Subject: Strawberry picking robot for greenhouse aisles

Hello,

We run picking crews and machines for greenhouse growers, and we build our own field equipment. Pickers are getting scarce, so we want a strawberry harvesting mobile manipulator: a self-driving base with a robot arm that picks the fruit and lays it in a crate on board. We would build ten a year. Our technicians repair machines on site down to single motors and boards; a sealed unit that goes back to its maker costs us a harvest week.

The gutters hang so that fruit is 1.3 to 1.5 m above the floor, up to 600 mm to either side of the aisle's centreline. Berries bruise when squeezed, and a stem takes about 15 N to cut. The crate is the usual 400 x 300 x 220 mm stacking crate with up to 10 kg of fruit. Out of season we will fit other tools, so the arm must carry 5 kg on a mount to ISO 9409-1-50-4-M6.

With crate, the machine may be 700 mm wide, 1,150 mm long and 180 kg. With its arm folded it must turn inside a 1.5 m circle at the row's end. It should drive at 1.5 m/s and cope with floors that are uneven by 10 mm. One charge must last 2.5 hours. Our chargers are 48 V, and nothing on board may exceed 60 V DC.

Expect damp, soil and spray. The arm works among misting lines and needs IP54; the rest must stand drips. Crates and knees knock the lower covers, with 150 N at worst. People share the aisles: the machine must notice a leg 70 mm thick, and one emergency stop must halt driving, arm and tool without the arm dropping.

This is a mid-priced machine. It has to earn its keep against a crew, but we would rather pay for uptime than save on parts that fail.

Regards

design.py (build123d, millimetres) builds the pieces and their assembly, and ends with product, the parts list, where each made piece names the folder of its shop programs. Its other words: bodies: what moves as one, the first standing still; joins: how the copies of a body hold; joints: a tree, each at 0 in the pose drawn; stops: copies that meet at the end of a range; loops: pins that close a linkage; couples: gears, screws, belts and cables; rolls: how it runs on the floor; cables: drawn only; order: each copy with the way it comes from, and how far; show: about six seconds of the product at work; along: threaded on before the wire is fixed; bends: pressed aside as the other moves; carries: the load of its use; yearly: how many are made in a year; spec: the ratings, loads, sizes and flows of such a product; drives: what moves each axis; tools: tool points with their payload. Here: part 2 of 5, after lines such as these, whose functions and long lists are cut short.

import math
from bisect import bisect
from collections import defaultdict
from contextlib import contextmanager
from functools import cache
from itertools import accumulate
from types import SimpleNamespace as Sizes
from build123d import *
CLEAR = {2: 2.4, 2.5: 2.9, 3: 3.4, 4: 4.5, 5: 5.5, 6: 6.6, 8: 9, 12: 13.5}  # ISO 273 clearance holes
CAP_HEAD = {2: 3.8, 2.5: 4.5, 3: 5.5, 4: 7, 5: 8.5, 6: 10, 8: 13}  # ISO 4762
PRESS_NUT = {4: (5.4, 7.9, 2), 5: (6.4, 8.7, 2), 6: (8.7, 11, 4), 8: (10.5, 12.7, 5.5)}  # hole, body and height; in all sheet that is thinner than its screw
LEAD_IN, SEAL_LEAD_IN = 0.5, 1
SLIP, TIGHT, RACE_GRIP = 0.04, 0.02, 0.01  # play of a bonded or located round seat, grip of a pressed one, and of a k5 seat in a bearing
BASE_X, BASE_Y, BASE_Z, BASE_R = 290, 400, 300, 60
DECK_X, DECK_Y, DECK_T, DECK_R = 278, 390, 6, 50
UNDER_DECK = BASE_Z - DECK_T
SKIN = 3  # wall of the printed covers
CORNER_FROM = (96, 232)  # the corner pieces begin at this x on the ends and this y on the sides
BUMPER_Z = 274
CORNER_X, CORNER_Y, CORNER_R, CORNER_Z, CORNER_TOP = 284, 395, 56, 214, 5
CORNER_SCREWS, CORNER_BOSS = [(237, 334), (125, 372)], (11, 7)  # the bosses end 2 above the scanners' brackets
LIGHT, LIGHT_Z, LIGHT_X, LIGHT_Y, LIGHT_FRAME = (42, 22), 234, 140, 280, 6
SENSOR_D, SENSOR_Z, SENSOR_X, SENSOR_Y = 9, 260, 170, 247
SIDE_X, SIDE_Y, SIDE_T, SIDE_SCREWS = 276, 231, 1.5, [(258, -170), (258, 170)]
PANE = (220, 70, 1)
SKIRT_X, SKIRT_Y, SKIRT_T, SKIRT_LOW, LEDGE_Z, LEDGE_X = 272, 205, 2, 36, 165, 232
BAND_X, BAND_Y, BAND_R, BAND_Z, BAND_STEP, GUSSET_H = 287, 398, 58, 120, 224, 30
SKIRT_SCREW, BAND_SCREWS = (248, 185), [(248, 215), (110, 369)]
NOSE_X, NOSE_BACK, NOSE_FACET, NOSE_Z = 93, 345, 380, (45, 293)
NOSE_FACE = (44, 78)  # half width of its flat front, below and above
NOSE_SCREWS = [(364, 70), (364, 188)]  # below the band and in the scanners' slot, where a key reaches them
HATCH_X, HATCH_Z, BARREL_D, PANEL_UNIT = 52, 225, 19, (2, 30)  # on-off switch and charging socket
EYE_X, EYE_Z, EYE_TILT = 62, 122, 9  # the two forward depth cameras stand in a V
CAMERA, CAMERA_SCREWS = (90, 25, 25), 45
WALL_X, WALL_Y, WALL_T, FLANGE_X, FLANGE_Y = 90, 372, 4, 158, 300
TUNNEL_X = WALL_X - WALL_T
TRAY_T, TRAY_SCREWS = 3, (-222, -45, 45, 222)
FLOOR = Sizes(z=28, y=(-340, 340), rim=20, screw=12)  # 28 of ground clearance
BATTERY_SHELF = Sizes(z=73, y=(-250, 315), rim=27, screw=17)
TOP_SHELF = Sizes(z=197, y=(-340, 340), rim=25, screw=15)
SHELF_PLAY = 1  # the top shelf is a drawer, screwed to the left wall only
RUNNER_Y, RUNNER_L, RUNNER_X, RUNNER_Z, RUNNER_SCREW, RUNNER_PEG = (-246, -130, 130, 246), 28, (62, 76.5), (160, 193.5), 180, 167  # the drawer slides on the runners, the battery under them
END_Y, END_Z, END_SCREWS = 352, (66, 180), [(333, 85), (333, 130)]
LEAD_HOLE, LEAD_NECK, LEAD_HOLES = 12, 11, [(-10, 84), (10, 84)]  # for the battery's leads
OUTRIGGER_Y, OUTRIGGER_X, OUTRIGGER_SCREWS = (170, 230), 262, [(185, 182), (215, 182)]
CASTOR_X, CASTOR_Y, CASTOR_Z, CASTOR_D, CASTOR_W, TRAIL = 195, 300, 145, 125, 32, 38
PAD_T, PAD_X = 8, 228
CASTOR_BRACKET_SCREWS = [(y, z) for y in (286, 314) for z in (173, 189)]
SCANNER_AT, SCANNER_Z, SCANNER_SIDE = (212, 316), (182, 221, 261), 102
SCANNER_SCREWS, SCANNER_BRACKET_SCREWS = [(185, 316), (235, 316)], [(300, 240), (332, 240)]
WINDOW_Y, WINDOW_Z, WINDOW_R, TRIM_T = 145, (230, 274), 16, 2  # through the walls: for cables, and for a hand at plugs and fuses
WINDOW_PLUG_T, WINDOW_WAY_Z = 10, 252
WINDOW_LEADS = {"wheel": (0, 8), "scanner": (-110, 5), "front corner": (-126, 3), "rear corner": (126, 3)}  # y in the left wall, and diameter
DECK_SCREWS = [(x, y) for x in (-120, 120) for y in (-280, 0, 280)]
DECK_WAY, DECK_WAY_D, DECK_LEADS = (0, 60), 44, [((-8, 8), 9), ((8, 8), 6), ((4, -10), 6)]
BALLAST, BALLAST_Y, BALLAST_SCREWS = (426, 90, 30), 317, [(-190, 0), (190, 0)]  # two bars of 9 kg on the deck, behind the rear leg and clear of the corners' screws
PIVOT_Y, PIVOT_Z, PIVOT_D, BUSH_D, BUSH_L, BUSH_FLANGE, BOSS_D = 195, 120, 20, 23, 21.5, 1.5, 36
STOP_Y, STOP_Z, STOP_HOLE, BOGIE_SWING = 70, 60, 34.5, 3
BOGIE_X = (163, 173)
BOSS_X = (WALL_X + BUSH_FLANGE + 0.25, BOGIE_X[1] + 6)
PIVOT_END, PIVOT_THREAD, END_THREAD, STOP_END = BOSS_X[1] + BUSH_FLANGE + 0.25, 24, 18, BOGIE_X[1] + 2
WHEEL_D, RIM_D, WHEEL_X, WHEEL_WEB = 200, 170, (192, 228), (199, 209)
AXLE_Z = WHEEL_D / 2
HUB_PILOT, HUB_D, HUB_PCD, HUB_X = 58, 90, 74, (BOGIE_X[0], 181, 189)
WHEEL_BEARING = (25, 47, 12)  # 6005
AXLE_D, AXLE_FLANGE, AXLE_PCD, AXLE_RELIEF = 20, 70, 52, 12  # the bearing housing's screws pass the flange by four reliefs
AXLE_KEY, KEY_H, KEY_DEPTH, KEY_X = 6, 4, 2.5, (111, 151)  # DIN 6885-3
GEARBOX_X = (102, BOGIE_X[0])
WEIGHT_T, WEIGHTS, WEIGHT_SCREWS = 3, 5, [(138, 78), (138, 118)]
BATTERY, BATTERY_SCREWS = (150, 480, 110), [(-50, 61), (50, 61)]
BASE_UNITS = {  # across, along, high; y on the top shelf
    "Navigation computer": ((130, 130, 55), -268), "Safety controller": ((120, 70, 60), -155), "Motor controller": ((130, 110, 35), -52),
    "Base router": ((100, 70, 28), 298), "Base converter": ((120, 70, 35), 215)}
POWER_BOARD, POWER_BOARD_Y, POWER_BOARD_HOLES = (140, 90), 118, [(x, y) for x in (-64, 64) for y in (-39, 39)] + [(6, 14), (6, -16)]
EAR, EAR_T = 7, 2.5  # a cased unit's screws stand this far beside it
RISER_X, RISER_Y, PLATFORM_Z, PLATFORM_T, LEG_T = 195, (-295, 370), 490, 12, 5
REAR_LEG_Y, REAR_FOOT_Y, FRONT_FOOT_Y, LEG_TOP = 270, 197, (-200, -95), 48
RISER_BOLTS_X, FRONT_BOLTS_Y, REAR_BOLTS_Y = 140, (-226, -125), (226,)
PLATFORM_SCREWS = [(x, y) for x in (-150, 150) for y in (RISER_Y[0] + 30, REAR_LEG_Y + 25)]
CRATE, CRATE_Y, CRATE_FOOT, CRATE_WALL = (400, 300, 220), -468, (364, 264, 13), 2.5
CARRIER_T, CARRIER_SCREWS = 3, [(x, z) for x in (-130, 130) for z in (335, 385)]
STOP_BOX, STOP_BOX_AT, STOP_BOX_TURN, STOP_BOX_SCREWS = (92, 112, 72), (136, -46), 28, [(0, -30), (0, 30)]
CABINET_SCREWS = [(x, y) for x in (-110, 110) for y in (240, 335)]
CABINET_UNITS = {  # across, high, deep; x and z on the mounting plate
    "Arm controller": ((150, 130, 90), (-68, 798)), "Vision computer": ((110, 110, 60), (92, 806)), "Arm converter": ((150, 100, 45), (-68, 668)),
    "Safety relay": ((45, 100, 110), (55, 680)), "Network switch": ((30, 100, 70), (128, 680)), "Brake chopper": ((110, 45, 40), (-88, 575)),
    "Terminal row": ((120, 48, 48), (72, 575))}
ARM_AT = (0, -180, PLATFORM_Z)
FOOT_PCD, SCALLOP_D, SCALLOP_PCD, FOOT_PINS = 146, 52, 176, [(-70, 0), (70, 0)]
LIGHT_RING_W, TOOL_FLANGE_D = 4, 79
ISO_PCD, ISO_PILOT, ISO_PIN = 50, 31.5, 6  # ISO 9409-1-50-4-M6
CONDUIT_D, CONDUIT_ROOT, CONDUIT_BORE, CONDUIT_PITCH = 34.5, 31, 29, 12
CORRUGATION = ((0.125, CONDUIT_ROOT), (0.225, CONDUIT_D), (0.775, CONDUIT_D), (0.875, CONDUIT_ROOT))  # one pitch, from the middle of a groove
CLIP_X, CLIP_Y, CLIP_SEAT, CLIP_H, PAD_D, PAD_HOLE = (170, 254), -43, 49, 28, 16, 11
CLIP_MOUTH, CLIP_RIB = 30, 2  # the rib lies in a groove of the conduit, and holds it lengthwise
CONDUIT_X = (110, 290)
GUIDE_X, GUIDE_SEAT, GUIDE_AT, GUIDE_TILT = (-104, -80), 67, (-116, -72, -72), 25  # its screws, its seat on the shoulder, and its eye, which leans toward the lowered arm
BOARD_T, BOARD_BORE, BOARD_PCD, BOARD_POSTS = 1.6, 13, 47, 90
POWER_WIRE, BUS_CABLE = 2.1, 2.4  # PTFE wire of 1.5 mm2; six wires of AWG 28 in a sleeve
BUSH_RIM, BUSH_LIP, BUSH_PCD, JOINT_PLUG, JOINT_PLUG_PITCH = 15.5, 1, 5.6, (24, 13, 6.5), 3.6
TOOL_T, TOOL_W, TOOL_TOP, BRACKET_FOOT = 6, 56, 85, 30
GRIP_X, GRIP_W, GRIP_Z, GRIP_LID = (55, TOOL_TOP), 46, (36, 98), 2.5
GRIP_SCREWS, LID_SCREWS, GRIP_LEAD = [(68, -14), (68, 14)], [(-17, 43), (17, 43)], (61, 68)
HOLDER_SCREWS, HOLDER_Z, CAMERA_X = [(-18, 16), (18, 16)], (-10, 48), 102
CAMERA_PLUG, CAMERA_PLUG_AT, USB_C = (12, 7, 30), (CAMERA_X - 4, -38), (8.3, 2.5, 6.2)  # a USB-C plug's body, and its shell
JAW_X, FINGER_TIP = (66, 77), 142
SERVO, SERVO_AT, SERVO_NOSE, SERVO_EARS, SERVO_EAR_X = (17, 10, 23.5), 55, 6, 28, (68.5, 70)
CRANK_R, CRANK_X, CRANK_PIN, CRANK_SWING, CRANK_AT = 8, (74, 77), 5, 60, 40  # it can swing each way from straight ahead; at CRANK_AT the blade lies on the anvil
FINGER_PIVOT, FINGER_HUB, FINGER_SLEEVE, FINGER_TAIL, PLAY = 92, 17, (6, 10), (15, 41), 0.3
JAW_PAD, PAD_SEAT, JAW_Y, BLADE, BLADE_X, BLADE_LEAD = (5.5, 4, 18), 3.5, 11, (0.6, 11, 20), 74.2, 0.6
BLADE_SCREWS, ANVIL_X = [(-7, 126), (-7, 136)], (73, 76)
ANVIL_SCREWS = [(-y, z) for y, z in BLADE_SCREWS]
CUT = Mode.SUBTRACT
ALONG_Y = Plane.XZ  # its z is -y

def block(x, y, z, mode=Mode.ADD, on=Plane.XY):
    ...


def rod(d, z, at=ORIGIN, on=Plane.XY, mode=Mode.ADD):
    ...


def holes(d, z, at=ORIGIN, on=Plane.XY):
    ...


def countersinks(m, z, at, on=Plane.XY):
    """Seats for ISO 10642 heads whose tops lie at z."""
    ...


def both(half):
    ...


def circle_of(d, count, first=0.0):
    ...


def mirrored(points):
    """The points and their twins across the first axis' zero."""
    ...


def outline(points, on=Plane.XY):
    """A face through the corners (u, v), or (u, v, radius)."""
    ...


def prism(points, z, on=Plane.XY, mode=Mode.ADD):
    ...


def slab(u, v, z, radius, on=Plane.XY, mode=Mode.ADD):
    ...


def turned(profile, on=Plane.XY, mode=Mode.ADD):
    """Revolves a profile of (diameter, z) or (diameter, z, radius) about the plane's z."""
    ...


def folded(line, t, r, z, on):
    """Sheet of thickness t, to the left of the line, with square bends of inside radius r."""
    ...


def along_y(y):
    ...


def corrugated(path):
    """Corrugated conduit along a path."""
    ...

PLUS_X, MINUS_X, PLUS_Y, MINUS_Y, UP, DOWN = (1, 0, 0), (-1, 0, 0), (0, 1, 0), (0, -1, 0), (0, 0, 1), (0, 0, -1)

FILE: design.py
BUSH_LEADS = list(zip(circle_of(BUSH_PCD, 3, 210), (POWER_WIRE, POWER_WIRE, BUS_CABLE)))  # plus, minus and bus


def make_cable_bush(d, rim, t, lip, leads):
    """A split rubber bush that grips and seals each of its leads; the slits are left out"""
    with BuildPart() as bush:
        turned([(0, lip), (rim, lip, 0.4 * lip), (rim, 0), (d, 0), (d, -t), (rim, -t), (rim, -t - lip, 0.4 * lip), (0, -t - lip)])
        for at, lead in leads:
            holes(lead, (-t - lip, lip), [at])
    return bush.part


def make_joint_plug():
    """A mated pair, with its leads along x."""
    (length, width, high) = JOINT_PLUG
    with BuildPart() as plug:
        prism([(-width / 2, -high / 2, 0.5), (width / 2, -high / 2, 0.5), (width / 2, high / 2 - 1.5), (width / 2 - 1.5, high / 2), (-width / 2, high / 2, 0.5)], both(length / 2), Plane.YZ)
    return plug.part


def make_sleeve(d, bore, length):
    with BuildPart() as sleeve:
        rod(d, (0, length))
        holes(bore, (0, length))
    return sleeve.part


def make_o_ring(bore, cord):
    with BuildPart() as ring:
        Torus((bore + cord) / 2, cord / 2)
    return ring.part


def make_screw(standard, m, length):
    with BuildPart() as screw:
        shank = [(0, -length), (0.78 * m, -length), (m, 0.12 * m - length)]
        head, top = {"ISO4762": ([(m, 0), (CAP_HEAD.get(m), 0), (CAP_HEAD.get(m), m), (0, m)], m), "ISO10642": ([(m, -0.62 * m), (2.24 * m, 0), (0, 0)], 0),
                     "ISO7380": ([(m, 0), (min(1.9 * m, 10.5), 0), (min(1.9 * m, 10.5), 0.1 * m), (1.5 * m, 0.35 * m), (0.9 * m, 0.55 * m), (0, 0.55 * m)], 0.55 * m), "ISO4017": ([(m, 0), (0, 0)], 0)}[standard]
        turned(shank + head)
        if standard == "ISO4017":
            prism(circle_of(1.732 * m, 6), (0, 0.625 * m))
        else:
            prism(circle_of((0.92 if standard == "ISO4762" else 0.7) * m, 6), (top - 0.45 * m, top), mode=CUT)
    return screw.part


def make_pin(d, length):
    with BuildPart() as pin:
        turned([(0, 0), (0.8 * d, 0), (d, 0.1 * d), (d, length - 0.1 * d), (0.8 * d, length), (0, length)])
    return pin.part


# ---- Conduit on the arm
def make_conduit_clip():
    with BuildPart() as clip:
        slab(both(8), both(9), (0, 14), 3)
        rod(CONDUIT_D + 5, both(8), [(0, CLIP_H)], Plane.YZ)
        holes(CONDUIT_ROOT + 0.3, both(8), [(0, CLIP_H)], Plane.YZ)
        for side in (-1, 1):
            holes(CONDUIT_D + 0.3, (side * CLIP_RIB / 2, side * 8), [(0, CLIP_H)], Plane.YZ)
        block(both(8), both(CLIP_MOUTH / 2), (CLIP_H, 2 * CLIP_H), CUT)
        holes(CLEAR[4], (0, CLIP_H))
        holes(8, (4, CLIP_H))
    return clip.part


GUIDE_EYE = Plane(GUIDE_AT, PLUS_Y, Vector(PLUS_X).rotate(Axis.Y, GUIDE_TILT))


def make_conduit_guide():
    """An eye on the shoulder, through which the conduit slides."""
    a, b = GUIDE_X
    neck = [GUIDE_EYE.from_local_coords((0, CONDUIT_D / 2 + 5, z)) for z in (6, -6)]
    with BuildPart() as guide:
        prism([(a - 11, 11, 4), (b + 11, 11, 4), (b + 11, -30), *((p.X, p.Z) for p in neck), (a - 11, -30)], (GUIDE_SEAT, GUIDE_SEAT + 12), ALONG_Y)
        turned([(CONDUIT_D + 4, -3), (CONDUIT_D + 9, -8), (CONDUIT_D + 15, -8, 2), (CONDUIT_D + 15, 8, 2), (CONDUIT_D + 9, 8), (CONDUIT_D + 4, 3)], GUIDE_EYE)
        holes(CLEAR[4], (GUIDE_SEAT, GUIDE_SEAT + 12), [(x, 0) for x in GUIDE_X], ALONG_Y)
        holes(8, (GUIDE_SEAT + 4, GUIDE_SEAT + 12), [(x, 0) for x in GUIDE_X], ALONG_Y)
    return guide.part


def make_arm_conduit():
    with BuildPart() as conduit:
        ribs = [(d, x + f * CONDUIT_PITCH) for x in range(CONDUIT_X[0], CONDUIT_X[1] - CONDUIT_PITCH + 1, CONDUIT_PITCH) for f, d in CORRUGATION]
        turned([(CONDUIT_BORE, CONDUIT_X[0]), (CONDUIT_ROOT, CONDUIT_X[0]), *ribs, (CONDUIT_ROOT, CONDUIT_X[1]), (CONDUIT_BORE, CONDUIT_X[1])], Plane.YZ)
    return conduit.part


# ---- Tool
def make_tool_plate():
    with BuildPart() as plate:
        z = (0, TOOL_T)
        rod(TOOL_FLANGE_D - 10, z)
        slab((0, TOOL_TOP), both(TOOL_W / 2), z, 3)
        holes(CLEAR[6], z, circle_of(ISO_PCD, 4, 45))
        countersinks(6, TOOL_T, circle_of(ISO_PCD, 4, 45))
        holes(ISO_PIN + 0.2, z, [(ISO_PCD / 2, 0)])
        holes(CLEAR[3], z, GRIP_SCREWS)
    return plate.part


def make_tool_bracket():
    with BuildPart() as bracket:
        prism([(BRACKET_FOOT, TOOL_T), (TOOL_TOP, TOOL_T), (TOOL_TOP, GRIP_Z[0]), (GRIP_X[0] - 3, GRIP_Z[0], 2), (BRACKET_FOOT, TOOL_T + 2)], both(TOOL_W / 2), ALONG_Y)
        holes(CLEAR[3], (0, GRIP_Z[0]), GRIP_SCREWS)
        holes(4, (TOOL_TOP - 7, TOOL_TOP), HOLDER_SCREWS, Plane.YZ)
    return bracket.part


GRIP_TOP = GRIP_X[1] - GRIP_LID
GRIP_FLOOR = GRIP_TOP - FINGER_SLEEVE[1]
SERVO_X = (CRANK_X[0] - 0.5 - SERVO[0], CRANK_X[0] - 0.5)
SERVO_Z = (SERVO_AT - SERVO_NOSE, SERVO_AT - SERVO_NOSE + SERVO[2])
SERVO_SCREWS = [(0, sum(SERVO_Z) / 2 + z) for z in both(SERVO_EARS / 2)]
SERVO_EAR_Z = (SERVO_SCREWS[0][1] - 2.2, SERVO_SCREWS[1][1] + 2.2)


def crank_pin(angle):
    return (-CRANK_R * math.sin(math.radians(angle)), SERVO_AT + CRANK_R * math.cos(math.radians(angle)))


def tail_lever(angle):
    return math.dist(crank_pin(angle), (0, FINGER_PIVOT))


TAIL = Plane((0, 0, FINGER_PIVOT), (0, crank_pin(CRANK_AT)[0], crank_pin(CRANK_AT)[1] - FINGER_PIVOT), PLUS_X)  # its x runs along the finger's tail


def make_gripper_body():
    """With the fixed finger."""
    with BuildPart() as body:
        hub, front, lip = FINGER_HUB / 2 + 0.5, GRIP_Z[1], FINGER_TIP - BLADE[2] - 2
        slab(both(GRIP_W / 2), GRIP_Z, (GRIP_X[0], GRIP_TOP), 3, Plane.YZ)
        prism([(hub, front), (hub + 10, front), (JAW_Y + 1, lip), (JAW_Y, FINGER_TIP), (PAD_SEAT, FINGER_TIP), (PAD_SEAT, lip - 2), (hub, front + 4)], JAW_X, Plane.YZ)
        block((ANVIL_X[0], JAW_X[1]), (0, JAW_Y + 2), (lip, FINGER_TIP), CUT)  # seat of the anvil
        holes(1.7, (JAW_X[0], ANVIL_X[0]), ANVIL_SCREWS, Plane.YZ)
        prism([(-17, SERVO_Z[0] - 0.5, 3), (17, SERVO_Z[0] - 0.5, 3), (17, 70), (hub + 1, FINGER_PIVOT - 6), (hub + 1, front), (-17, front)], (GRIP_FLOOR, GRIP_TOP), Plane.YZ, CUT)  # room for crank and finger
        block((SERVO_X[0] - PLAY, GRIP_TOP), both(SERVO[1] / 2 + PLAY), (SERVO_Z[0] - PLAY, SERVO_Z[1] + PLAY), CUT)
        block((SERVO_EAR_X[0], GRIP_TOP), both(SERVO[1] / 2 + PLAY), (SERVO_EAR_Z[0] - PLAY, SERVO_EAR_Z[1] + PLAY), CUT)
        holes(1.7, (SERVO_EAR_X[0] - 7, SERVO_EAR_X[0]), SERVO_SCREWS, Plane.YZ)
        holes(5, (0, GRIP_W / 2), [GRIP_LEAD], ALONG_Y)
        holes(4, (GRIP_FLOOR - 9, GRIP_FLOOR), [(0, FINGER_PIVOT)], Plane.YZ)
        holes(4, (GRIP_Z[0], GRIP_Z[0] + 7), GRIP_SCREWS)
        holes(4, (GRIP_TOP - 7, GRIP_TOP), LID_SCREWS, Plane.YZ)
    return body.part


def make_gripper_lid():
    with BuildPart() as lid:
        slab(both(GRIP_W / 2), GRIP_Z, (GRIP_TOP, GRIP_X[1]), 3, Plane.YZ)
        holes(CLEAR[3], (GRIP_TOP, GRIP_X[1]), [*LID_SCREWS, (0, FINGER_PIVOT)], Plane.YZ)
        countersinks(3, GRIP_X[1], [*LID_SCREWS, (0, FINGER_PIVOT)], Plane.YZ)
    return lid.part


def make_finger():
    with BuildPart() as finger:
        hub, front, neck, x, slot = FINGER_HUB / 2, GRIP_Z[1], FINGER_TIP - BLADE[2] - 4, (GRIP_FLOOR + PLAY, GRIP_TOP - PLAY), (CRANK_PIN + PLAY) / 2
        tail = (CRANK_X[1] + 0.4, x[1])
        rod(FINGER_HUB, x, [(0, FINGER_PIVOT)], Plane.YZ)
        slab((0, FINGER_TAIL[1]), both(FINGER_TAIL[0] / 2), tail, 4, TAIL)
        prism([(0.5 - hub, FINGER_PIVOT), (hub - 1, FINGER_PIVOT + 3), (-1, front + 10), (-PAD_SEAT, neck), (-JAW_Y - 1, neck), (-JAW_Y - 1, front + 6)], x, Plane.YZ)
        prism([(-1, front + 6), (-1, front + 10), (-PAD_SEAT, neck), (-PAD_SEAT, FINGER_TIP), (-JAW_Y, FINGER_TIP), (-JAW_Y - 1, neck), (-JAW_Y - 1, front + 6)], (JAW_X[0], BLADE_X), Plane.YZ)
        slab((tail_lever(0) - slot - 0.7, tail_lever(CRANK_SWING) + slot + 0.7), both(slot), tail, slot, TAIL, CUT)
        holes(FINGER_SLEEVE[0] + PLAY, x, [(0, FINGER_PIVOT)], Plane.YZ)
        holes(1.7, (JAW_X[0], BLADE_X), BLADE_SCREWS, Plane.YZ)
    return finger.part


def make_jaw_pad():
    with BuildPart() as pad:
        block((JAW_X[0], JAW_X[0] + JAW_PAD[0]), both(JAW_PAD[1] / 2), (FINGER_TIP - JAW_PAD[2], FINGER_TIP))
    return pad.part


def make_blade():
    with BuildPart() as blade:
        low, top, bevel, back = BLADE_X, BLADE_X + BLADE[0], BLADE_LEAD - 2, BLADE_LEAD - BLADE[1]
        prism([((low + top) / 2, BLADE_LEAD), (top, bevel), (top, back), (low, back), (low, bevel)], (FINGER_TIP - BLADE[2], FINGER_TIP))
        holes(2.4, (low, top), BLADE_SCREWS, Plane.YZ)
    return blade.part


def make_anvil():
    with BuildPart() as anvil:
        slab((BLADE_LEAD, JAW_Y), (FINGER_TIP - BLADE[2] - 1.5, FINGER_TIP + 0.5), ANVIL_X, 0.5, Plane.YZ)
        holes(2.4, ANVIL_X, ANVIL_SCREWS, Plane.YZ)
    return anvil.part


def make_tapping_screw(length):
    with BuildPart() as screw:
        turned([(0, -length), (1.2, -length), (2.2, 1 - length), (2.2, 0), (4, 0), (4, 1.6, 0.8), (0, 1.6)])
    return screw.part


def make_servo_case():
    with BuildPart() as case:
        block(SERVO_X, both(SERVO[1] / 2), SERVO_Z)
        block(SERVO_EAR_X, both(SERVO[1] / 2), SERVO_EAR_Z)
        holes(2.4, SERVO_EAR_X, SERVO_SCREWS, Plane.YZ)
        holes(5.1, (SERVO_X[1] - 4, SERVO_X[1]), [(0, SERVO_AT)], Plane.YZ)
    return case.part


def make_servo_output():
    """Shaft and horn."""
    with BuildPart() as shaft:
        rod(5, (SERVO_X[1] - 3.9, CRANK_X[0]), [(0, SERVO_AT)], Plane.YZ)
        slab((-3.5, CRANK_R + 3.5), both(3.5), CRANK_X, 3.5, Plane.YZ.shift_origin((0, 0, SERVO_AT)).rotated((90 + CRANK_AT, 0, 0)))
        holes(2.5, CRANK_X, [crank_pin(CRANK_AT)], Plane.YZ)
    return shaft.part


def make_camera_holder():
    with BuildPart() as holder:
        top = CAMERA_X + CAMERA[1] / 2
        prism([(TOOL_TOP, HOLDER_Z[0]), (TOOL_TOP, HOLDER_Z[1]), (top, HOLDER_Z[1]), (top - 14, HOLDER_Z[0], 2)], both(CAMERA[0] / 2 - 12), ALONG_Y)
        holes(CLEAR[3], HOLDER_Z, [(CAMERA_X - 4, y) for y in both(CAMERA_SCREWS / 2)])
        holes(7, (HOLDER_Z[0], HOLDER_Z[1] - 5), [(CAMERA_X - 4, y) for y in both(CAMERA_SCREWS / 2)])
        block((TOOL_TOP + 3, top - 17), both(12), (HOLDER_Z[0], HOLDER_Z[1] - 5), CUT)
        holes(CLEAR[3], (TOOL_TOP, top), HOLDER_SCREWS, Plane.YZ)
        holes(6.5, (TOOL_TOP + 4, top), HOLDER_SCREWS, Plane.YZ)
    return holder.part


def make_camera():
    """Stereo depth camera: its back on z = 0, its length along y."""
    with BuildPart() as camera:
        slab(both(CAMERA[1] / 2), both(CAMERA[0] / 2), (0, CAMERA[2]), 9)
        holes(9, (CAMERA[2] - 1, CAMERA[2]), [(0, y) for y in (-32, -17, 6, 32)])
        holes(3, (0, 5), [(-4, y) for y in both(CAMERA_SCREWS / 2)])
        slab(both(USB_C[0] / 2), both((USB_C[1] - TIGHT) / 2), (0, USB_C[2] + 0.3), 1.2, Plane((CAMERA_PLUG_AT[0] - CAMERA_X, CAMERA_PLUG_AT[1], 0)), CUT)
    return camera.part


def make_camera_plug():
    with BuildPart() as plug:
        slab(both(USB_C[0] / 2), both(USB_C[1] / 2), (0, USB_C[2]), 1.2)
        slab(both(CAMERA_PLUG[0] / 2), both(CAMERA_PLUG[1] / 2), (8 - CAMERA_PLUG[2], 0), 3)
        rod(6, (-CAMERA_PLUG[2], 8 - CAMERA_PLUG[2]))
    return plug.part


def make_press_nut(m):
    hole, d, high = PRESS_NUT[m]
    with BuildPart() as nut:
        turned([(m, -0.9), (hole, -0.9), (hole, 0), (d, 0), (d, high), (m, high)])
    return nut.part


def make_nut(m, flats, high, collar=0):
    with BuildPart() as nut:
        prism(circle_of(flats / math.cos(math.radians(30)), 6), (0, high))
        if collar:
            turned([(m, high), (flats - 0.4, high), (flats - 1.4, high + collar), (m, high + collar)])
        holes(m, (0, high))
    return nut.part


def make_insert(m, length):
    with BuildPart() as insert:
        rod(m + 1, (-length, 0))
        holes(m, (-length, 0))
    return insert.part


# ---- Base: deck and covers. Corner pieces are drawn for +x, +y; hand -1 is the mirrored one.
def make_deck():
    with BuildPart() as deck:
        z = (UNDER_DECK, BASE_Z)
        slab(both(DECK_X), both(DECK_Y), z, DECK_R)
        cover_screws = mirrored(SIDE_SCREWS + [(x, s * y) for x, y in CORNER_SCREWS for s in (-1, 1)])
        holes(CLEAR[4], z, cover_screws)
        countersinks(4, BASE_Z, cover_screws)
        holes(CLEAR[8], z, mirrored([(RISER_BOLTS_X, y) for y in FRONT_BOLTS_Y + REAR_BOLTS_Y]))
        holes(DECK_WAY_D, z, [DECK_WAY])
        holes(6, z, [(x, BALLAST_Y + y) for x, y in BALLAST_SCREWS])
        holes(CLEAR[6], z, DECK_SCREWS)
        countersinks(6, BASE_Z, DECK_SCREWS)
    return deck.part


def make_ballast_bar():
    with BuildPart() as bar:
        slab(both(BALLAST[0] / 2), both(BALLAST[1] / 2), (0, BALLAST[2]), 3)
        holes(CLEAR[6], (0, BALLAST[2]), BALLAST_SCREWS)
    return bar.part


def make_grommet(d, bore, flange, t):
    with BuildPart() as grommet:
        turned([(bore, 2, 0.4), (flange, 2, 0.8), (flange, 0, 0.8), (d, 0), (d, -t), (flange, -t, 0.8), (flange, -t - 2, 0.8), (bore, -t - 2, 0.4)])
    return grommet.part


def window(grow, x, mode):
    slab(both(WINDOW_Y + grow), (WINDOW_Z[0] - grow, WINDOW_Z[1] + grow), x, WINDOW_R + grow, Plane.YZ, mode)


def make_edge_trim():
    with BuildPart() as trim:
        x = (TUNNEL_X - TRIM_T, WALL_X + TRIM_T)
        window(4, x, Mode.ADD)
        window(5, (TUNNEL_X, WALL_X), CUT)
        window(0, x, Mode.ADD)
        window(-TRIM_T, x, CUT)
    return trim.part


def make_window_plug():
    """Closed-cell foam against soil and spray. A hand pulls it out; the slits to its holes are left out"""
    with BuildPart() as plug:
        x = [(TUNNEL_X + WALL_X) / 2 + t for t in both(WINDOW_PLUG_T / 2)]
        window(0.5 - TRIM_T, x, Mode.ADD)
        for y, d in WINDOW_LEADS.values():
            holes(d, x, [(y, WINDOW_WAY_Z)], Plane.YZ)
    return plug.part


def corner(x, y, r, inset=0):
    """The plan of a corner piece that reaches to x and y, less inset at its outer sides and its ends."""
    x0, y0 = CORNER_FROM[0] + inset, CORNER_FROM[1] + inset
    return [(x0, y - inset), (x - inset, y - inset, r - inset), (x - inset, y0), (258, y0), (258, 292, 10), (180, 360, 10), (x0, 360)]


def handed(hand):
    if hand < 0:
        mirror(about=Plane.YZ, mode=Mode.REPLACE)


def make_bumper(hand):
    with BuildPart() as bumper:
        prism(corner(BASE_X, BASE_Y, BASE_R), (BUMPER_Z, BASE_Z - 0.5))
        chamfer([e for e in bumper.edges().group_by(Axis.Z)[-1] if e.center().X > BASE_X - 0.1 or e.center().Y > BASE_Y - 0.1 or e.geom_type == GeomType.CIRCLE and e.radius > 50], 4)
        slab(both(DECK_X + 0.4), both(DECK_Y + 0.4), (UNDER_DECK, BASE_Z), DECK_R + 0.4, mode=CUT)
        prism(corner(BASE_X, BASE_Y, BASE_R, 4)[:3] + [(250, CORNER_FROM[1] + 4), (CORNER_FROM[0] + 4, 300)], (BUMPER_Z + SKIN, UNDER_DECK - SKIN), mode=CUT)
        rod(12, (BUMPER_Z, UNDER_DECK), CORNER_SCREWS)
        holes(CLEAR[4], (BUMPER_Z, UNDER_DECK), CORNER_SCREWS)
        handed(hand)
    return bumper.part


def make_corner_cover(hand):
    with BuildPart() as cover:
        prism(corner(CORNER_X, CORNER_Y, CORNER_R), (CORNER_Z, BUMPER_Z))
        prism(corner(CORNER_X, CORNER_Y, CORNER_R, SKIN)[:3] + [(250, CORNER_FROM[1] + SKIN), (CORNER_FROM[0] + SKIN, 300)], (CORNER_Z, BUMPER_Z - CORNER_TOP), mode=CUT)
        rod(CORNER_BOSS[0], (BUMPER_Z - CORNER_BOSS[1], BUMPER_Z), CORNER_SCREWS)
        holes(5, (CORNER_Z, BUMPER_Z), CORNER_SCREWS)
        for on in LIGHT_SEATS:
            slab(both(LIGHT[0] / 2 + 0.2), both(LIGHT[1] / 2 + 0.2), (0, SKIN + 1), 5, on, CUT)
            slab(both(LIGHT[0] / 2 + LIGHT_FRAME), both(LIGHT[1] / 2 + LIGHT_FRAME), (SKIN - 1, SKIN), 6, on, CUT)
        for on in SENSOR_SEATS:
            holes(SENSOR_D + 0.3, (0, SKIN), on=on)
        slab(both(32), both(7), (SKIN - 1, SKIN), 2, SENSOR_SEATS[0], CUT)
        handed(hand)
    return cover.part


LIGHT_SEATS = [Plane((LIGHT_X, CORNER_Y - SKIN, LIGHT_Z), PLUS_X, PLUS_Y), Plane((CORNER_X - SKIN, LIGHT_Y, LIGHT_Z), PLUS_Y, PLUS_X)]
SENSOR_SEATS = [Plane((SENSOR_X, CORNER_Y - SKIN, SENSOR_Z), PLUS_X, PLUS_Y), Plane((CORNER_X - SKIN, SENSOR_Y, SENSOR_Z), PLUS_Y, PLUS_X)]


def make_corner_light():
    with BuildPart() as light:
        slab(both(LIGHT[0] / 2), both(LIGHT[1] / 2), (0, SKIN + 1), 5)
        slab(both(LIGHT[0] / 2 + 4), both(LIGHT[1] / 2 + 3), (-8, 0), 4)
    return light.part


def make_proximity_sensor():
    with BuildPart() as sensor:
        rod(SENSOR_D, (0, SKIN - 1))
        block(both(8), both(7), (-6, 0))
    return sensor.part


def make_side_cover():
    with BuildPart() as cover:
        folded([(SIDE_X, CORNER_Z), (SIDE_X, UNDER_DECK), (SIDE_X - 28, UNDER_DECK)], SIDE_T, SIDE_T, both(SIDE_Y), ALONG_Y)
        holes(PRESS_NUT[4][0], (UNDER_DECK - SIDE_T, UNDER_DECK), SIDE_SCREWS)
    return cover.part


def make_side_pane():
    with BuildPart() as pane:
        slab(both(PANE[0] / 2), both(PANE[1] / 2), (0, PANE[2]), 2)
    return pane.part


def make_side_skirt():
    with BuildPart() as skirt:
        x, t = SKIRT_X, SKIRT_T
        folded([(x, BAND_Z - 2), (x, LEDGE_Z + t), (LEDGE_X, LEDGE_Z + t)], t, t, both(SKIRT_Y), ALONG_Y)
        block((x - t, x), both(SKIRT_Y - 7), (BAND_Z - 5, BAND_Z - 2))
        folded([(x - 26, -SKIRT_Y), (x, -SKIRT_Y), (x, SKIRT_Y), (x - 26, SKIRT_Y)], t, t, (SKIRT_LOW, BAND_Z - 5), Plane.XY)
        holes(CLEAR[4], (LEDGE_Z, LEDGE_Z + t), [(SKIRT_SCREW[0], y) for y in both(SKIRT_SCREW[1])])
    return skirt.part


def make_skirt_corner(hand):
    x0, y0, ledge = NOSE_X + 0.8, SKIRT_Y + 0.5, BAND_Y - 42
    with BuildPart() as band:
        prism([(x0, BAND_Y), (BAND_X, BAND_Y, BAND_R), (BAND_X, BAND_STEP), (SKIRT_X, y0), (LEDGE_X, y0), (LEDGE_X, ledge, 20), (x0, ledge)], (BAND_Z, LEDGE_Z + SKIN))
        prism([(x0, BAND_Y - SKIN), (BAND_X - SKIN, BAND_Y - SKIN, BAND_R - SKIN), (BAND_X - SKIN, BAND_STEP + 1), (SKIRT_X - SKIN - 1, y0), (x0, y0)], (BAND_Z, LEDGE_Z), mode=CUT)
        facet = Vector(BAND_X - SKIRT_X, BAND_STEP - y0)  # it runs out downward, into the side skirt
        prism([(0, 0), (facet.length, 0), (SKIN, -GUSSET_H), (0, -GUSSET_H)], (-SKIN, 0), Plane((SKIRT_X, y0, BAND_Z), facet, (facet.Y, -facet.X, 0)))
        holes(CLEAR[4], (LEDGE_Z, LEDGE_Z + SKIN), BAND_SCREWS)
        handed(hand)
    return band.part


def nose_plan(half_face, inset, on):
    x, back = NOSE_X + 0.2 - inset, NOSE_BACK - inset
    return outline([(x, back), (x, NOSE_FACET - inset / 2), (half_face - inset / 4, BASE_Y - inset), (inset / 4 - half_face, BASE_Y - inset), (-x, NOSE_FACET - inset / 2), (-x, back)], on)

def make_end_cover(eyes):
    """Drawn at the rear. With eyes it is the nose, which has slots for the two cameras; without, it takes switch and charging socket."""
    with BuildPart() as cover:
        for inset, mode in ((0, Mode.ADD), (SKIN, CUT)):
            loft([nose_plan(half, inset, Plane.XY.offset(z)) for half, z in zip(NOSE_FACE, NOSE_Z)], ruled=True, mode=mode)
        for z in (NOSE_Z[0], NOSE_Z[1] - SKIN):  # lips below and above
            prism([(NOSE_X - 1, WALL_Y + 1), (NOSE_X - 1, NOSE_FACET - 1), (NOSE_FACE[z > 100], BASE_Y - 1), (-NOSE_FACE[z > 100], BASE_Y - 1), (1 - NOSE_X, NOSE_FACET - 1), (1 - NOSE_X, WALL_Y + 1)], (z, z + SKIN))
        for s in (-1, 1):  # ears for the skirt corners
            block((s * (NOSE_X - 1), s * (BAND_SCREWS[1][0] + 8)), (BAND_SCREWS[1][1] - 8, BAND_SCREWS[1][1] + 8), (LEDGE_Z - 9, LEDGE_Z))
        holes(5, (LEDGE_Z - 9, LEDGE_Z), mirrored(BAND_SCREWS[1:]))
        holes(CLEAR[4], both(NOSE_X + 1), NOSE_SCREWS, Plane.YZ)
        for on in EYES * eyes:
            slab(both(8), both(CAMERA[0] / 2 - 2), (CAMERA[2], 60), 7.5, on, CUT)
        if not eyes:
            holes(BARREL_D + 0.3, along_y((BASE_Y - SKIN, BASE_Y)), mirrored([(HATCH_X, HATCH_Z)]), ALONG_Y)
    return cover.part


def make_panel_unit():
    """A switch or socket in a threaded barrel; z = 0 on the panel's front."""
    head_h, depth = PANEL_UNIT
    with BuildPart() as unit:
        turned([(0, -depth), (BARREL_D - 2, -depth), (BARREL_D - 2, -16), (BARREL_D, -16), (BARREL_D, 0), (22, 0), (22, head_h, 1), (14.5, head_h), (14.5, head_h + 0.3), (0, head_h + 0.3)])
    return unit.part


EYES = [Plane((s * EYE_X, END_Y, EYE_Z), (s * math.cos(math.radians(EYE_TILT)), 0, -math.sin(math.radians(EYE_TILT))), PLUS_Y) for s in (-1, 1)]
EYE_SCREWS = [(p.X, p.Z) for p in (on.from_local_coords((-4, y, 0)) for on in EYES for y in both(CAMERA_SCREWS / 2))]
BATTERY_PLUG_SCREWS = [(-14, 130), (14, 130)]


# ---- Base: chassis. Walls and brackets are drawn on the +x side, at the rear.
def make_chassis_wall():
    with BuildPart() as wall:
        x = (TUNNEL_X, WALL_X)
        folded([(FLANGE_X, UNDER_DECK), (TUNNEL_X, UNDER_DECK), (TUNNEL_X, 280)], WALL_T, WALL_T, both(FLANGE_Y), ALONG_Y)
        prism([(-WALL_Y + 30, FLOOR.z), (WALL_Y - 30, FLOOR.z), (WALL_Y, 52), (WALL_Y, 280, 6), (-WALL_Y, 280, 6), (-WALL_Y, 52)], x, Plane.YZ)
        holes(PIVOT_D, x, mirrored([(PIVOT_Y, PIVOT_Z), (STOP_Y, STOP_Z)]), Plane.YZ)
        holes(CLEAR[4], x, [(y, z) for y in RUNNER_Y for z in (RUNNER_SCREW, RUNNER_PEG)], Plane.YZ)
        window(0, x, CUT)
        holes(CLEAR[5], x, [(y, tray.z + tray.screw) for tray in (FLOOR, BATTERY_SHELF, TOP_SHELF) for y in TRAY_SCREWS] + mirrored(END_SCREWS), Plane.YZ)
        holes(PRESS_NUT[8][0], x, mirrored(CASTOR_BRACKET_SCREWS), Plane.YZ)
        holes(PRESS_NUT[6][0], x, mirrored(OUTRIGGER_SCREWS + SCANNER_BRACKET_SCREWS), Plane.YZ)
        holes(4, x, mirrored(NOSE_SCREWS), Plane.YZ)
        top = (UNDER_DECK - WALL_T, UNDER_DECK)
        holes(PRESS_NUT[6][0], top, [p for p in DECK_SCREWS if p[0] > 0])
        holes(PRESS_NUT[8][0], top, [(RISER_BOLTS_X, s * y) for y in FRONT_BOLTS_Y for s in (-1, 1)])
    return wall.part


def channel(tray, play=0):
    """With play, it is narrower on its right, and has no nuts there."""
    right = play - TUNNEL_X
    folded([(right, tray.z + tray.rim), (right, tray.z), (TUNNEL_X, tray.z), (TUNNEL_X, tray.z + tray.rim)], TRAY_T, TRAY_T, along_y(tray.y), ALONG_Y)
    holes(PRESS_NUT[5][0], (0 if play else right, TUNNEL_X), [(y, tray.z + tray.screw) for y in TRAY_SCREWS], Plane.YZ)


def make_runner():
    """Carries the top shelf, and holds the battery down and sideways. All its ends lead in."""
    (ledge, face), (low, top), half, under = RUNNER_X, RUNNER_Z, RUNNER_L / 2, BATTERY_SHELF.z + TRAY_T + BATTERY[2] + 0.5
    with BuildPart() as runner:
        prism([(TUNNEL_X, -half), (TUNNEL_X, half), (face + 3, half), (face, half - 6), (face, 6 - half), (face + 3, -half)], (low, top))
        prism([(-half, top), (half, top), (half - 6, TOP_SHELF.z), (6 - half, TOP_SHELF.z)], (face, TUNNEL_X), Plane.YZ)
        prism([(-half, top), (half, top), (half, under + 3), (half - 6, under), (6 - half, under), (-half, under + 3)], (ledge, TUNNEL_X), Plane.YZ)
        rod(CLEAR[4] - PLAY, (TUNNEL_X, WALL_X - 0.5), [(0, RUNNER_PEG)], Plane.YZ)
        holes(5, (TUNNEL_X - 7.5, TUNNEL_X), [(0, RUNNER_SCREW)], Plane.YZ)
    return runner.part


def make_chassis_floor():
    with BuildPart() as floor:
        channel(FLOOR)
    return floor.part


def make_battery_shelf():
    with BuildPart() as shelf:
        channel(BATTERY_SHELF)
        y, top = BATTERY_SHELF.y[1], BATTERY_SHELF.z + TRAY_T
        folded([(y + 10, top - 26), (y + 10, top), (y, top)], TRAY_T, TRAY_T, both(65), Plane.YZ)
        holes(PRESS_NUT[6][0], along_y((y, y + 10)), BATTERY_SCREWS, ALONG_Y)
    return shelf.part


def ear_screws(across, at):
    return [(at[0] + x, at[1]) for x in both(across / 2 + EAR)]


BASE_UNIT_SCREWS = [p for size, y in BASE_UNITS.values() for p in ear_screws(size[0], (0, y))]
CABINET_UNIT_SCREWS = [p for size, at in CABINET_UNITS.values() for p in ear_screws(size[0], at)]


def make_top_shelf():
    with BuildPart() as shelf:
        channel(TOP_SHELF, SHELF_PLAY)
        z = (TOP_SHELF.z, TOP_SHELF.z + TRAY_T)
        holes(PRESS_NUT[4][0], z, BASE_UNIT_SCREWS)
        holes(3, z, [(x, POWER_BOARD_Y + y) for x, y in POWER_BOARD_HOLES])
        slab(both(40), (20, 56), z, 10, mode=CUT)
    return shelf.part


def make_end_plate():
    with BuildPart() as plate:
        folded([(TUNNEL_X, END_Y - 30), (TUNNEL_X, END_Y), (-TUNNEL_X, END_Y), (-TUNNEL_X, END_Y - 30)], TRAY_T, TRAY_T, END_Z, Plane.XY)
        holes(PRESS_NUT[5][0], both(TUNNEL_X), END_SCREWS, Plane.YZ)
        y = along_y((END_Y - TRAY_T, END_Y))
        holes(CLEAR[3], y, EYE_SCREWS + BATTERY_PLUG_SCREWS, ALONG_Y)
        holes(LEAD_HOLE, y, LEAD_HOLES, ALONG_Y)
        for x, z in LEAD_HOLES:  # open below, so that the leads slip in with their grommets on
            block((x - LEAD_NECK / 2, x + LEAD_NECK / 2), (END_Z[0], z), y, CUT, ALONG_Y)
    return plate.part


def angle_bracket(t, r, z, reach, height, y):
    """Stands on the wall's outside and reaches out at z; a negative height hangs down."""
    folded([(WALL_X, z + height), (WALL_X, z), (reach, z)][::1 if height > 0 else -1], t, r, along_y(y), ALONG_Y)


def make_outrigger():
    with BuildPart() as arm:
        angle_bracket(WALL_T, WALL_T, LEDGE_Z - WALL_T, OUTRIGGER_X, 34, OUTRIGGER_Y)
        holes(CLEAR[6], (WALL_X, WALL_X + WALL_T), OUTRIGGER_SCREWS, Plane.YZ)
        holes(4, (LEDGE_Z - WALL_T, LEDGE_Z), [SKIRT_SCREW, BAND_SCREWS[0]])
    return arm.part


def make_castor_bracket():
    with BuildPart() as bracket:
        angle_bracket(PAD_T, 12, CASTOR_Z, PAD_X, 72, (CASTOR_Y - 38, CASTOR_Y + 38))
        holes(CLEAR[8], (WALL_X, WALL_X + PAD_T), CASTOR_BRACKET_SCREWS, Plane.YZ)
        holes(CLEAR[12], (CASTOR_Z, CASTOR_Z + PAD_T), [(CASTOR_X, CASTOR_Y)])
    return bracket.part


def make_scanner_bracket():
    with BuildPart() as bracket:
        y = SCANNER_SCREWS[0][1]
        angle_bracket(WALL_T, WALL_T, SCANNER_Z[2] + WALL_T, 250, -36, (y - 27, y + 27))
        holes(CLEAR[6], (WALL_X, WALL_X + WALL_T), SCANNER_BRACKET_SCREWS, Plane.YZ)
        holes(CLEAR[5], (SCANNER_Z[2], SCANNER_Z[2] + WALL_T), SCANNER_SCREWS)
    return bracket.part


def make_scanner():
    (x, y), half = SCANNER_AT, SCANNER_SIDE / 2
    with BuildPart() as scanner:
        slab((x - half, x + half), (y - half, y + half), SCANNER_Z[1:], 14)
        turned([(0, SCANNER_Z[0]), (76, SCANNER_Z[0], 3), (90, SCANNER_Z[1] - 8), (90, SCANNER_Z[1]), (0, SCANNER_Z[1])], Plane((x, y, 0)))
        holes(5, (SCANNER_Z[2] - 9, SCANNER_Z[2]), SCANNER_SCREWS)
    return scanner.part


def make_battery():
    w, length, h = BATTERY
    y, z = BATTERY_SHELF.y[1] + 10, BATTERY_SHELF.z + TRAY_T
    with BuildPart() as pack:
        slab(both(w / 2), (z, z + h), along_y((y - length, y)), 6, ALONG_Y)
        block(both(w / 2), (y, y + 3), (z - 24, z + h))
        block(both(45), (y, y + 20), (z + 80, z + 92))  # handle
        block(both(36), (y + 3, y + 14), (z + 80, z + 92), CUT)
        holes(CLEAR[6], along_y((y, y + 3)), BATTERY_SCREWS, ALONG_Y)
    return pack.part


def make_battery_plug():
    with BuildPart() as plug:
        slab(both(26), (104, 166), along_y((END_Y, END_Y + 24)), 4, ALONG_Y)
        holes(3, along_y((END_Y, END_Y + 9)), BATTERY_PLUG_SCREWS, ALONG_Y)
    return plug.part


def make_unit(across, along, high):
    """A cased electronic unit with two ears, cooling ribs and a row of sockets."""
    with BuildPart() as unit:
        slab(both(across / 2), both(along / 2), (0, high), 3)
        block(both(across / 2 + EAR + 5), both(9), (0, EAR_T))
        holes(CLEAR[4], (0, EAR_T), ear_screws(across, (0, 0)))
        with Locations((0, 8, high)), GridLocations(12, 1, int(across / 12) - 1, 1):
            Box(5, along - 34, 6, mode=CUT)
        block(both(across / 2 - 5), (3 - along / 2, 13 - along / 2), (high - 6, high), CUT)
    return unit.part


def make_power_board():
    with BuildPart() as board:
        block(both(POWER_BOARD[0] / 2), both(POWER_BOARD[1] / 2), (0, BOARD_T))
        holes(3.2, (0, BOARD_T), POWER_BOARD_HOLES)
    return board.part


# ---- Base: bogies and wheels. Round pieces lie along z, which becomes +x or -x.
def cross_shaft_profile(end):
    d = PIVOT_D - SLIP
    return [(d - 1, end), (d, end - LEAD_IN), (d, TUNNEL_X), (PIVOT_D + 2, TUNNEL_X)]


def cross_shaft(end):
    """Lies through both walls, with its shoulders between them."""
    half = cross_shaft_profile(end)
    turned([(0, end), *half, *((d, -z) for d, z in half[::-1]), (0, -end)])


def make_pivot_shaft():
    with BuildPart() as shaft:
        cross_shaft(PIVOT_END)
        for s in (-1, 1):
            holes(8, (s * (PIVOT_END - PIVOT_THREAD), s * PIVOT_END))
    return shaft.part


def make_pivot_boss():
    with BuildPart() as boss:
        a, b = BOSS_X
        turned([(BOSS_D, a), (BOSS_D, b), (BUSH_D + 1, b), (BUSH_D, b - LEAD_IN), (BUSH_D, a + LEAD_IN), (BUSH_D + 1, a)])
    return boss.part


def make_pivot_bush():
    with BuildPart() as bush:
        turned([(PIVOT_D + 0.04, -BUSH_FLANGE), (30, -BUSH_FLANGE), (30, 0), (BUSH_D + 0.04, 0), (BUSH_D + 0.04, BUSH_L - BUSH_FLANGE), (PIVOT_D + 0.04, BUSH_L - BUSH_FLANGE)])
    return bush.part


def make_stop_pin():
    with BuildPart() as pin:
        cross_shaft(STOP_END)
        for s in (-1, 1):
            turned([(0, s * STOP_END), (5, s * STOP_END), (0, s * (STOP_END - 2.5))], mode=CUT)  # centres
    return pin.part


def make_bogie_plate():
    with BuildPart() as plate:
        prism([(-246, CASTOR_Z), (-246, CASTOR_Z - 8), (-192, 82, 20), (-192, 30, 30), (-50, 30, 40), (160, 52, 12), (160, CASTOR_Z + 3, 12), (-150, CASTOR_Z + 3), (-160, CASTOR_Z)], BOGIE_X, Plane.YZ)
        holes(BOSS_D + 0.4, BOGIE_X, [(-PIVOT_Y, PIVOT_Z)], Plane.YZ)
        holes(STOP_HOLE, BOGIE_X, [(-STOP_Y, STOP_Z)], Plane.YZ)
        holes(HUB_PILOT + 0.4, BOGIE_X, [(0, AXLE_Z)], Plane.YZ)
        holes(CLEAR[6], BOGIE_X, [(y, AXLE_Z + z) for y, z in circle_of(HUB_PCD, 4, 45)], Plane.YZ)
        holes(6, BOGIE_X, WEIGHT_SCREWS, Plane.YZ)
    return plate.part


def make_castor_pad():
    with BuildPart() as pad:
        prism([(150, -CASTOR_Y - 35, 12), (PAD_X, -CASTOR_Y - 35, 12), (PAD_X, -CASTOR_Y + 40, 12), (186, -180, 6), (150, -180, 6)], both(PAD_T / 2))
        holes(CLEAR[12], both(PAD_T / 2), [(CASTOR_X, -CASTOR_Y)])
    return pad.part


def make_traction_weight():
    with BuildPart() as weight:
        slab((106, 170), (58, 138), (0, WEIGHT_T), 8, Plane.YZ)
        holes(CLEAR[6], (0, WEIGHT_T), WEIGHT_SCREWS, Plane.YZ)
    return weight.part


def bearing_housing_profiles():
    (_, d, w), (a, b, c) = WHEEL_BEARING, HUB_X
    return ([(HUB_PILOT - 1, a + 0.2), (HUB_PILOT, a + 0.7), (HUB_PILOT, BOGIE_X[1]), (HUB_D, BOGIE_X[1]), (HUB_D, b), (HUB_PILOT, b), (HUB_PILOT, c)],
            [(d - 5, c), (d - 5, a + 2 * w), (d - TIGHT, a + 2 * w), (d - TIGHT, a + 0.7), (d + 1, a + 0.2)])


def make_bearing_housing():
    outside, inside = bearing_housing_profiles()
    with BuildPart() as housing:
        turned(outside + inside)
        holes(CLEAR[6], (BOGIE_X[1], HUB_X[1]), circle_of(HUB_PCD, 4, 45))
    return housing.part


def axle_profile():
    d, _, w = WHEEL_BEARING
    a, end = HUB_X[0], GEARBOX_X[0] + 0.3
    return [(AXLE_D - 1.02, end), (AXLE_D - 0.02, end + LEAD_IN), (AXLE_D - 0.02, a - 1), (d - 1, a - 1), (d + RACE_GRIP, a - LEAD_IN), (d + RACE_GRIP, a + 2 * w), (d + 5, a + 2 * w), (d + 5, HUB_X[2] + 2),
            (AXLE_FLANGE, HUB_X[2] + 2), (AXLE_FLANGE, WHEEL_WEB[0])]


def make_axle():
    with BuildPart() as axle:
        profile = axle_profile()
        turned([(0, profile[0][1]), *profile, (0, WHEEL_WEB[0])])
        holes(6, (profile[0][1], profile[0][1] + END_THREAD))
        holes(6, (HUB_X[2], WHEEL_WEB[0]), circle_of(AXLE_PCD, 4))
        holes(AXLE_RELIEF, (HUB_X[2], WHEEL_WEB[0]), circle_of(HUB_PCD, 4, 45))
        slab(both(AXLE_KEY / 2), KEY_X, (AXLE_D / 2 - KEY_DEPTH, AXLE_D), AXLE_KEY / 2, Plane.YZ, CUT)
    return axle.part


def make_key():
    with BuildPart() as key:
        slab(both(AXLE_KEY / 2), KEY_X, (AXLE_D / 2 - KEY_DEPTH, AXLE_D / 2 - KEY_DEPTH + KEY_H), AXLE_KEY / 2, Plane.YZ)
    return key.part


def wheel_rim_profiles():
    (a, b), (c, d) = WHEEL_X, WHEEL_WEB
    return ([(RIM_D - 2, a), (RIM_D - SLIP, a + 1), (RIM_D - SLIP, b - 1), (RIM_D - 2, b)], [(RIM_D - 16, b), (RIM_D - 16, d), (26, d)],
            [(AXLE_FLANGE + 1.04, a), (AXLE_FLANGE + SLIP, a + LEAD_IN), (AXLE_FLANGE + SLIP, c), (26, c), (26, d)])


def make_wheel_rim():
    outside, dish, seat = wheel_rim_profiles()
    with BuildPart() as rim:
        turned(outside + dish + seat[-2::-1])
        holes(CLEAR[6], WHEEL_WEB, circle_of(AXLE_PCD, 4))
    return rim.part


def make_wheel_ring():
    with BuildPart() as ring:
        rod(AXLE_FLANGE, (0, WALL_T))
        holes(30, (0, WALL_T))
        holes(CLEAR[6], (0, WALL_T), circle_of(AXLE_PCD, 4))
    return ring.part


def make_tyre():
    with BuildPart() as tyre:
        turned([(RIM_D, WHEEL_X[0]), (WHEEL_D, WHEEL_X[0], 4), (WHEEL_D, WHEEL_X[1], 4), (RIM_D, WHEEL_X[1])])
    return tyre.part


def make_gearmotor_case():
    a, b = GEARBOX_X
    with BuildPart() as case:
        slab(both(42), both(42), (a + 0.5, b), 6)
        slab(both(29), (a + 1, b - 2), along_y((42, 190)), 6, ALONG_Y)  # motor, brake and encoder
        holes(36.2, (a, b))
        holes(6, (b - 14, b), circle_of(HUB_PCD, 4, 45))
    return case.part


def make_gearmotor_output():
    with BuildPart() as shaft:
        z = (GEARBOX_X[0], GEARBOX_X[1] - 1)
        rod(36, z)
        holes(AXLE_D, z)
        block((0, AXLE_D / 2 + 1.7), both(AXLE_KEY / 2), z, CUT)
    return shaft.part


def make_castor_race():
    with BuildPart() as race:
        turned([(0, CASTOR_Z - 23), (24, CASTOR_Z - 23), (24, CASTOR_Z - 12), (66, CASTOR_Z - 12, 3), (66, CASTOR_Z, 3), (0, CASTOR_Z)])
        holes(12, (CASTOR_Z - 20, CASTOR_Z))
    return race.part


def make_castor_fork():
    axle, top, x = CASTOR_D / 2, CASTOR_Z - 12.1, CASTOR_W / 2 + 2
    with BuildPart() as fork:
        rod(70, (top - 5, top))
        for s in (-1, 1):
            prism([(-27, top - 5), (27, top - 5), (TRAIL + 15, axle - 13, 13), (TRAIL - 12, axle - 13, 13)], sorted((s * x, s * (x + 3))), Plane.YZ)
        rod(10, both(x + 5), [(TRAIL, axle)], Plane.YZ)
        holes(24.2, (top - 5, top))
    return fork.part


def make_castor_wheel():
    w = CASTOR_W / 2
    with BuildPart() as wheel:
        turned([(10.1, -w - 1.8), (24, -w - 1.8), (28, 3 - w), (CASTOR_D - 30, 3 - w), (CASTOR_D - 26, -w), (CASTOR_D, -w, 7), (CASTOR_D, w, 7), (CASTOR_D - 26, w), (CASTOR_D - 30, w - 3), (28, w - 3), (24, w + 1.8), (10.1, w + 1.8)], Plane.YZ)
    return wheel.part


# ---- Riser and crate
UNDER_PLATFORM = PLATFORM_Z - PLATFORM_T


def make_front_leg():
    y, foot = RISER_Y[0], (BASE_Z, BASE_Z + LEG_T)
    with BuildPart() as leg:
        folded([(y + LEG_TOP, UNDER_PLATFORM), (y, UNDER_PLATFORM), (y, BASE_Z), (FRONT_FOOT_Y[0], BASE_Z)], LEG_T, LEG_T, both(RISER_X), Plane.YZ)
        for s in (-1, 1):
            prism([(s * (RISER_BOLTS_X + x), v, r) for x, v, r in ((-25, FRONT_FOOT_Y[0], 0), (25, FRONT_FOOT_Y[0], 0), (25, FRONT_FOOT_Y[1], 5), (-25, FRONT_FOOT_Y[1], 5))], foot)
        holes(CLEAR[8], foot, mirrored([(RISER_BOLTS_X, v) for v in FRONT_BOLTS_Y]))
        holes(PRESS_NUT[8][0], (UNDER_PLATFORM - LEG_T, UNDER_PLATFORM), PLATFORM_SCREWS[::2])
        holes(PRESS_NUT[6][0], along_y((y, y + LEG_T)), CARRIER_SCREWS, ALONG_Y)
    return leg.part


def make_rear_leg():
    y = REAR_LEG_Y - LEG_T
    with BuildPart() as leg:
        folded([(REAR_FOOT_Y, BASE_Z), (y + LEG_T, BASE_Z), (y + LEG_T, UNDER_PLATFORM - LEG_T), (y + LEG_TOP + LEG_T, UNDER_PLATFORM - LEG_T)], LEG_T, LEG_T, both(RISER_X), Plane.YZ)
        holes(CLEAR[8], (BASE_Z, BASE_Z + LEG_T), mirrored([(RISER_BOLTS_X, v) for v in REAR_BOLTS_Y]))
        holes(PRESS_NUT[8][0], (UNDER_PLATFORM - LEG_T, UNDER_PLATFORM), PLATFORM_SCREWS[1::2])
    return leg.part


STOP_BOX_SEAT = Plane((*STOP_BOX_AT, PLATFORM_Z)).rotated((0, 0, STOP_BOX_TURN))
ARM_WAY_D, ARM_SOCKET_SCREWS, SOCKET_TOP, SOCKET_GLAND, PLATFORM_CLIPS = 40, circle_of(62, 4, 45), 14, (45, -46), [(-20, 66), (74, 86)]  # the clips stand eight pitches of the conduit apart


def make_platform():
    z, arm = (UNDER_PLATFORM, PLATFORM_Z), Plane((*ARM_AT[:2], 0))
    with BuildPart() as plate:
        slab(both(RISER_X), RISER_Y, z, 4)
        holes(ARM_WAY_D, z, [ARM_AT[:2]])
        holes(8, z, circle_of(FOOT_PCD, 4, 45), arm)
        holes(6 - TIGHT, z, FOOT_PINS, arm)
        holes(4, z, ARM_SOCKET_SCREWS, arm)
        holes(6, z, CABINET_SCREWS)
        holes(4, z, PLATFORM_CLIPS)
        holes(CLEAR[4], (-PLATFORM_T, 0), STOP_BOX_SCREWS, STOP_BOX_SEAT)
        holes(CLEAR[8], z, PLATFORM_SCREWS)
        countersinks(8, PLATFORM_Z, PLATFORM_SCREWS)
    return plate.part


def make_crate_carrier():
    t, lip = CARRIER_T, BASE_Z + CARRIER_T + CRATE_FOOT[2] - 1
    x, front, back = CRATE_FOOT[0] / 2 + 3 + t, CRATE_Y - CRATE_FOOT[1] / 2 - 3 - t, RISER_Y[0]
    with BuildPart() as carrier:
        folded([(front, lip), (front, BASE_Z), (back, BASE_Z), (back, BASE_Z + 105)], t, t, both(x - 10), Plane.YZ)
        folded([(-x, lip), (-x, BASE_Z), (x, BASE_Z), (x, lip)], t, t, along_y((front + 10, back - 30)), ALONG_Y)
        holes(CLEAR[6], along_y((back - t, back)), CARRIER_SCREWS, ALONG_Y)
    return carrier.part


def make_crate():
    (x, y, _), h, foot = [v / 2 for v in CRATE], CRATE[2], CRATE_FOOT[2]
    with BuildPart() as crate:
        slab(both(CRATE_FOOT[0] / 2), both(CRATE_FOOT[1] / 2), (0, foot), 6)
        slab(both(x - 13), both(y - 13), (foot, h), 6)
        slab(both(x - 3), both(y - 3), (foot, foot + 5), 13)
        slab(both(x - 3), both(y - 3), (h - 35, h), 12)
        for z in (h - 36, h - 3):
            slab(both(x), both(y), (z, z + 3), 14)
        for u in (137, 170):  # ribs
            for s in (-1, 1):
                block((s * u - 1.5, s * u + 1.5), both(y - 3), (foot, h - 35))
        for v in (88, 120):
            for s in (-1, 1):
                block(both(x - 3), (s * v - 1.5, s * v + 1.5), (foot, h - 35))
        for u, v in mirrored([(1, -1), (1, 1)]):
            block(both(6), both(1.5), (foot, h - 35), on=Plane((u * (x - 12), v * (y - 12), 0), (u, v, 0), (0, 0, 1)))
            block((u * (x - 10), u * (x - 5)), (v * 75, v * 115), (h - 8, h), CUT)
        slab(both(x - 13 - CRATE_WALL), both(y - 13 - CRATE_WALL), (foot + 3, h), 4, mode=CUT)
        slab(both(CRATE_FOOT[0] / 2 - 3), both(CRATE_FOOT[1] / 2 - 3), (3, h), 4, mode=CUT)
    return crate.part


STOP_BOX_SPLIT, STOP_COLLAR, STOP_GLAND = 28, 9, (38, 12)


def make_stop_box_base():
    w, length, _ = STOP_BOX
    with BuildPart() as base:
        slab(both(w / 2), both(length / 2), (0, STOP_BOX_SPLIT), 8)
        rod(62, (length / 2 - 8, length / 2), [(0, 31)], ALONG_Y)
        rod(18, (length / 2, length / 2 + STOP_GLAND[1]), [(0, STOP_GLAND[0])], ALONG_Y)
        holes(4, (0, 8), STOP_BOX_SCREWS)
        block(both(w), both(length), (56, 70), CUT)
    return base.part


def make_stop_box_lid():
    w, length, h = STOP_BOX
    with BuildPart() as lid:
        slab(both(w / 2), both(length / 2), (STOP_BOX_SPLIT, h), 8)
        chamfer(lid.edges().group_by(Axis.Z)[-1], 5)
        add(make_stop_box_base(), mode=CUT)
        rod(28, (h, h + STOP_COLLAR), [(0, 22)])
    return lid.part


def make_stop_button():
    with BuildPart() as button:
        turned([(0, 0), (31, 0), (35, 24), (40, 26), (40, 33, 4), (0, 35)])
    return button.part


def make_reset_button():
    with BuildPart() as button:
        turned([(0, 0), (29, 0), (29, 9, 1.5), (23, 9), (23, 8), (0, 8)])
    return button.part


CONDUIT_WAY = (Vector(*PLATFORM_CLIPS[1]) - Vector(*PLATFORM_CLIPS[0])).normalized()
CONDUIT_LIES = [Vector(*at, PLATFORM_Z + CLIP_H) + CONDUIT_WAY * run for at, runs in zip(PLATFORM_CLIPS, ((-CONDUIT_PITCH, 0), (0, 51))) for run in runs]
CONDUIT_HANGS = [((180, 106, 517), (1, -0.1, -0.1)), ((232, 78, 478), (0.2, -0.7, -1)), ((212, 20, 442), (-0.4, -1, -0.2)), ((160, -100, 438), (-0.45, -1, 0))]


def platform_conduit_path():
    return Edge.make_spline(CONDUIT_LIES + [at for at, _ in CONDUIT_HANGS], [CONDUIT_WAY] * 4 + [Vector(way) for _, way in CONDUIT_HANGS])


def make_platform_conduit():
    return corrugated(platform_conduit_path())
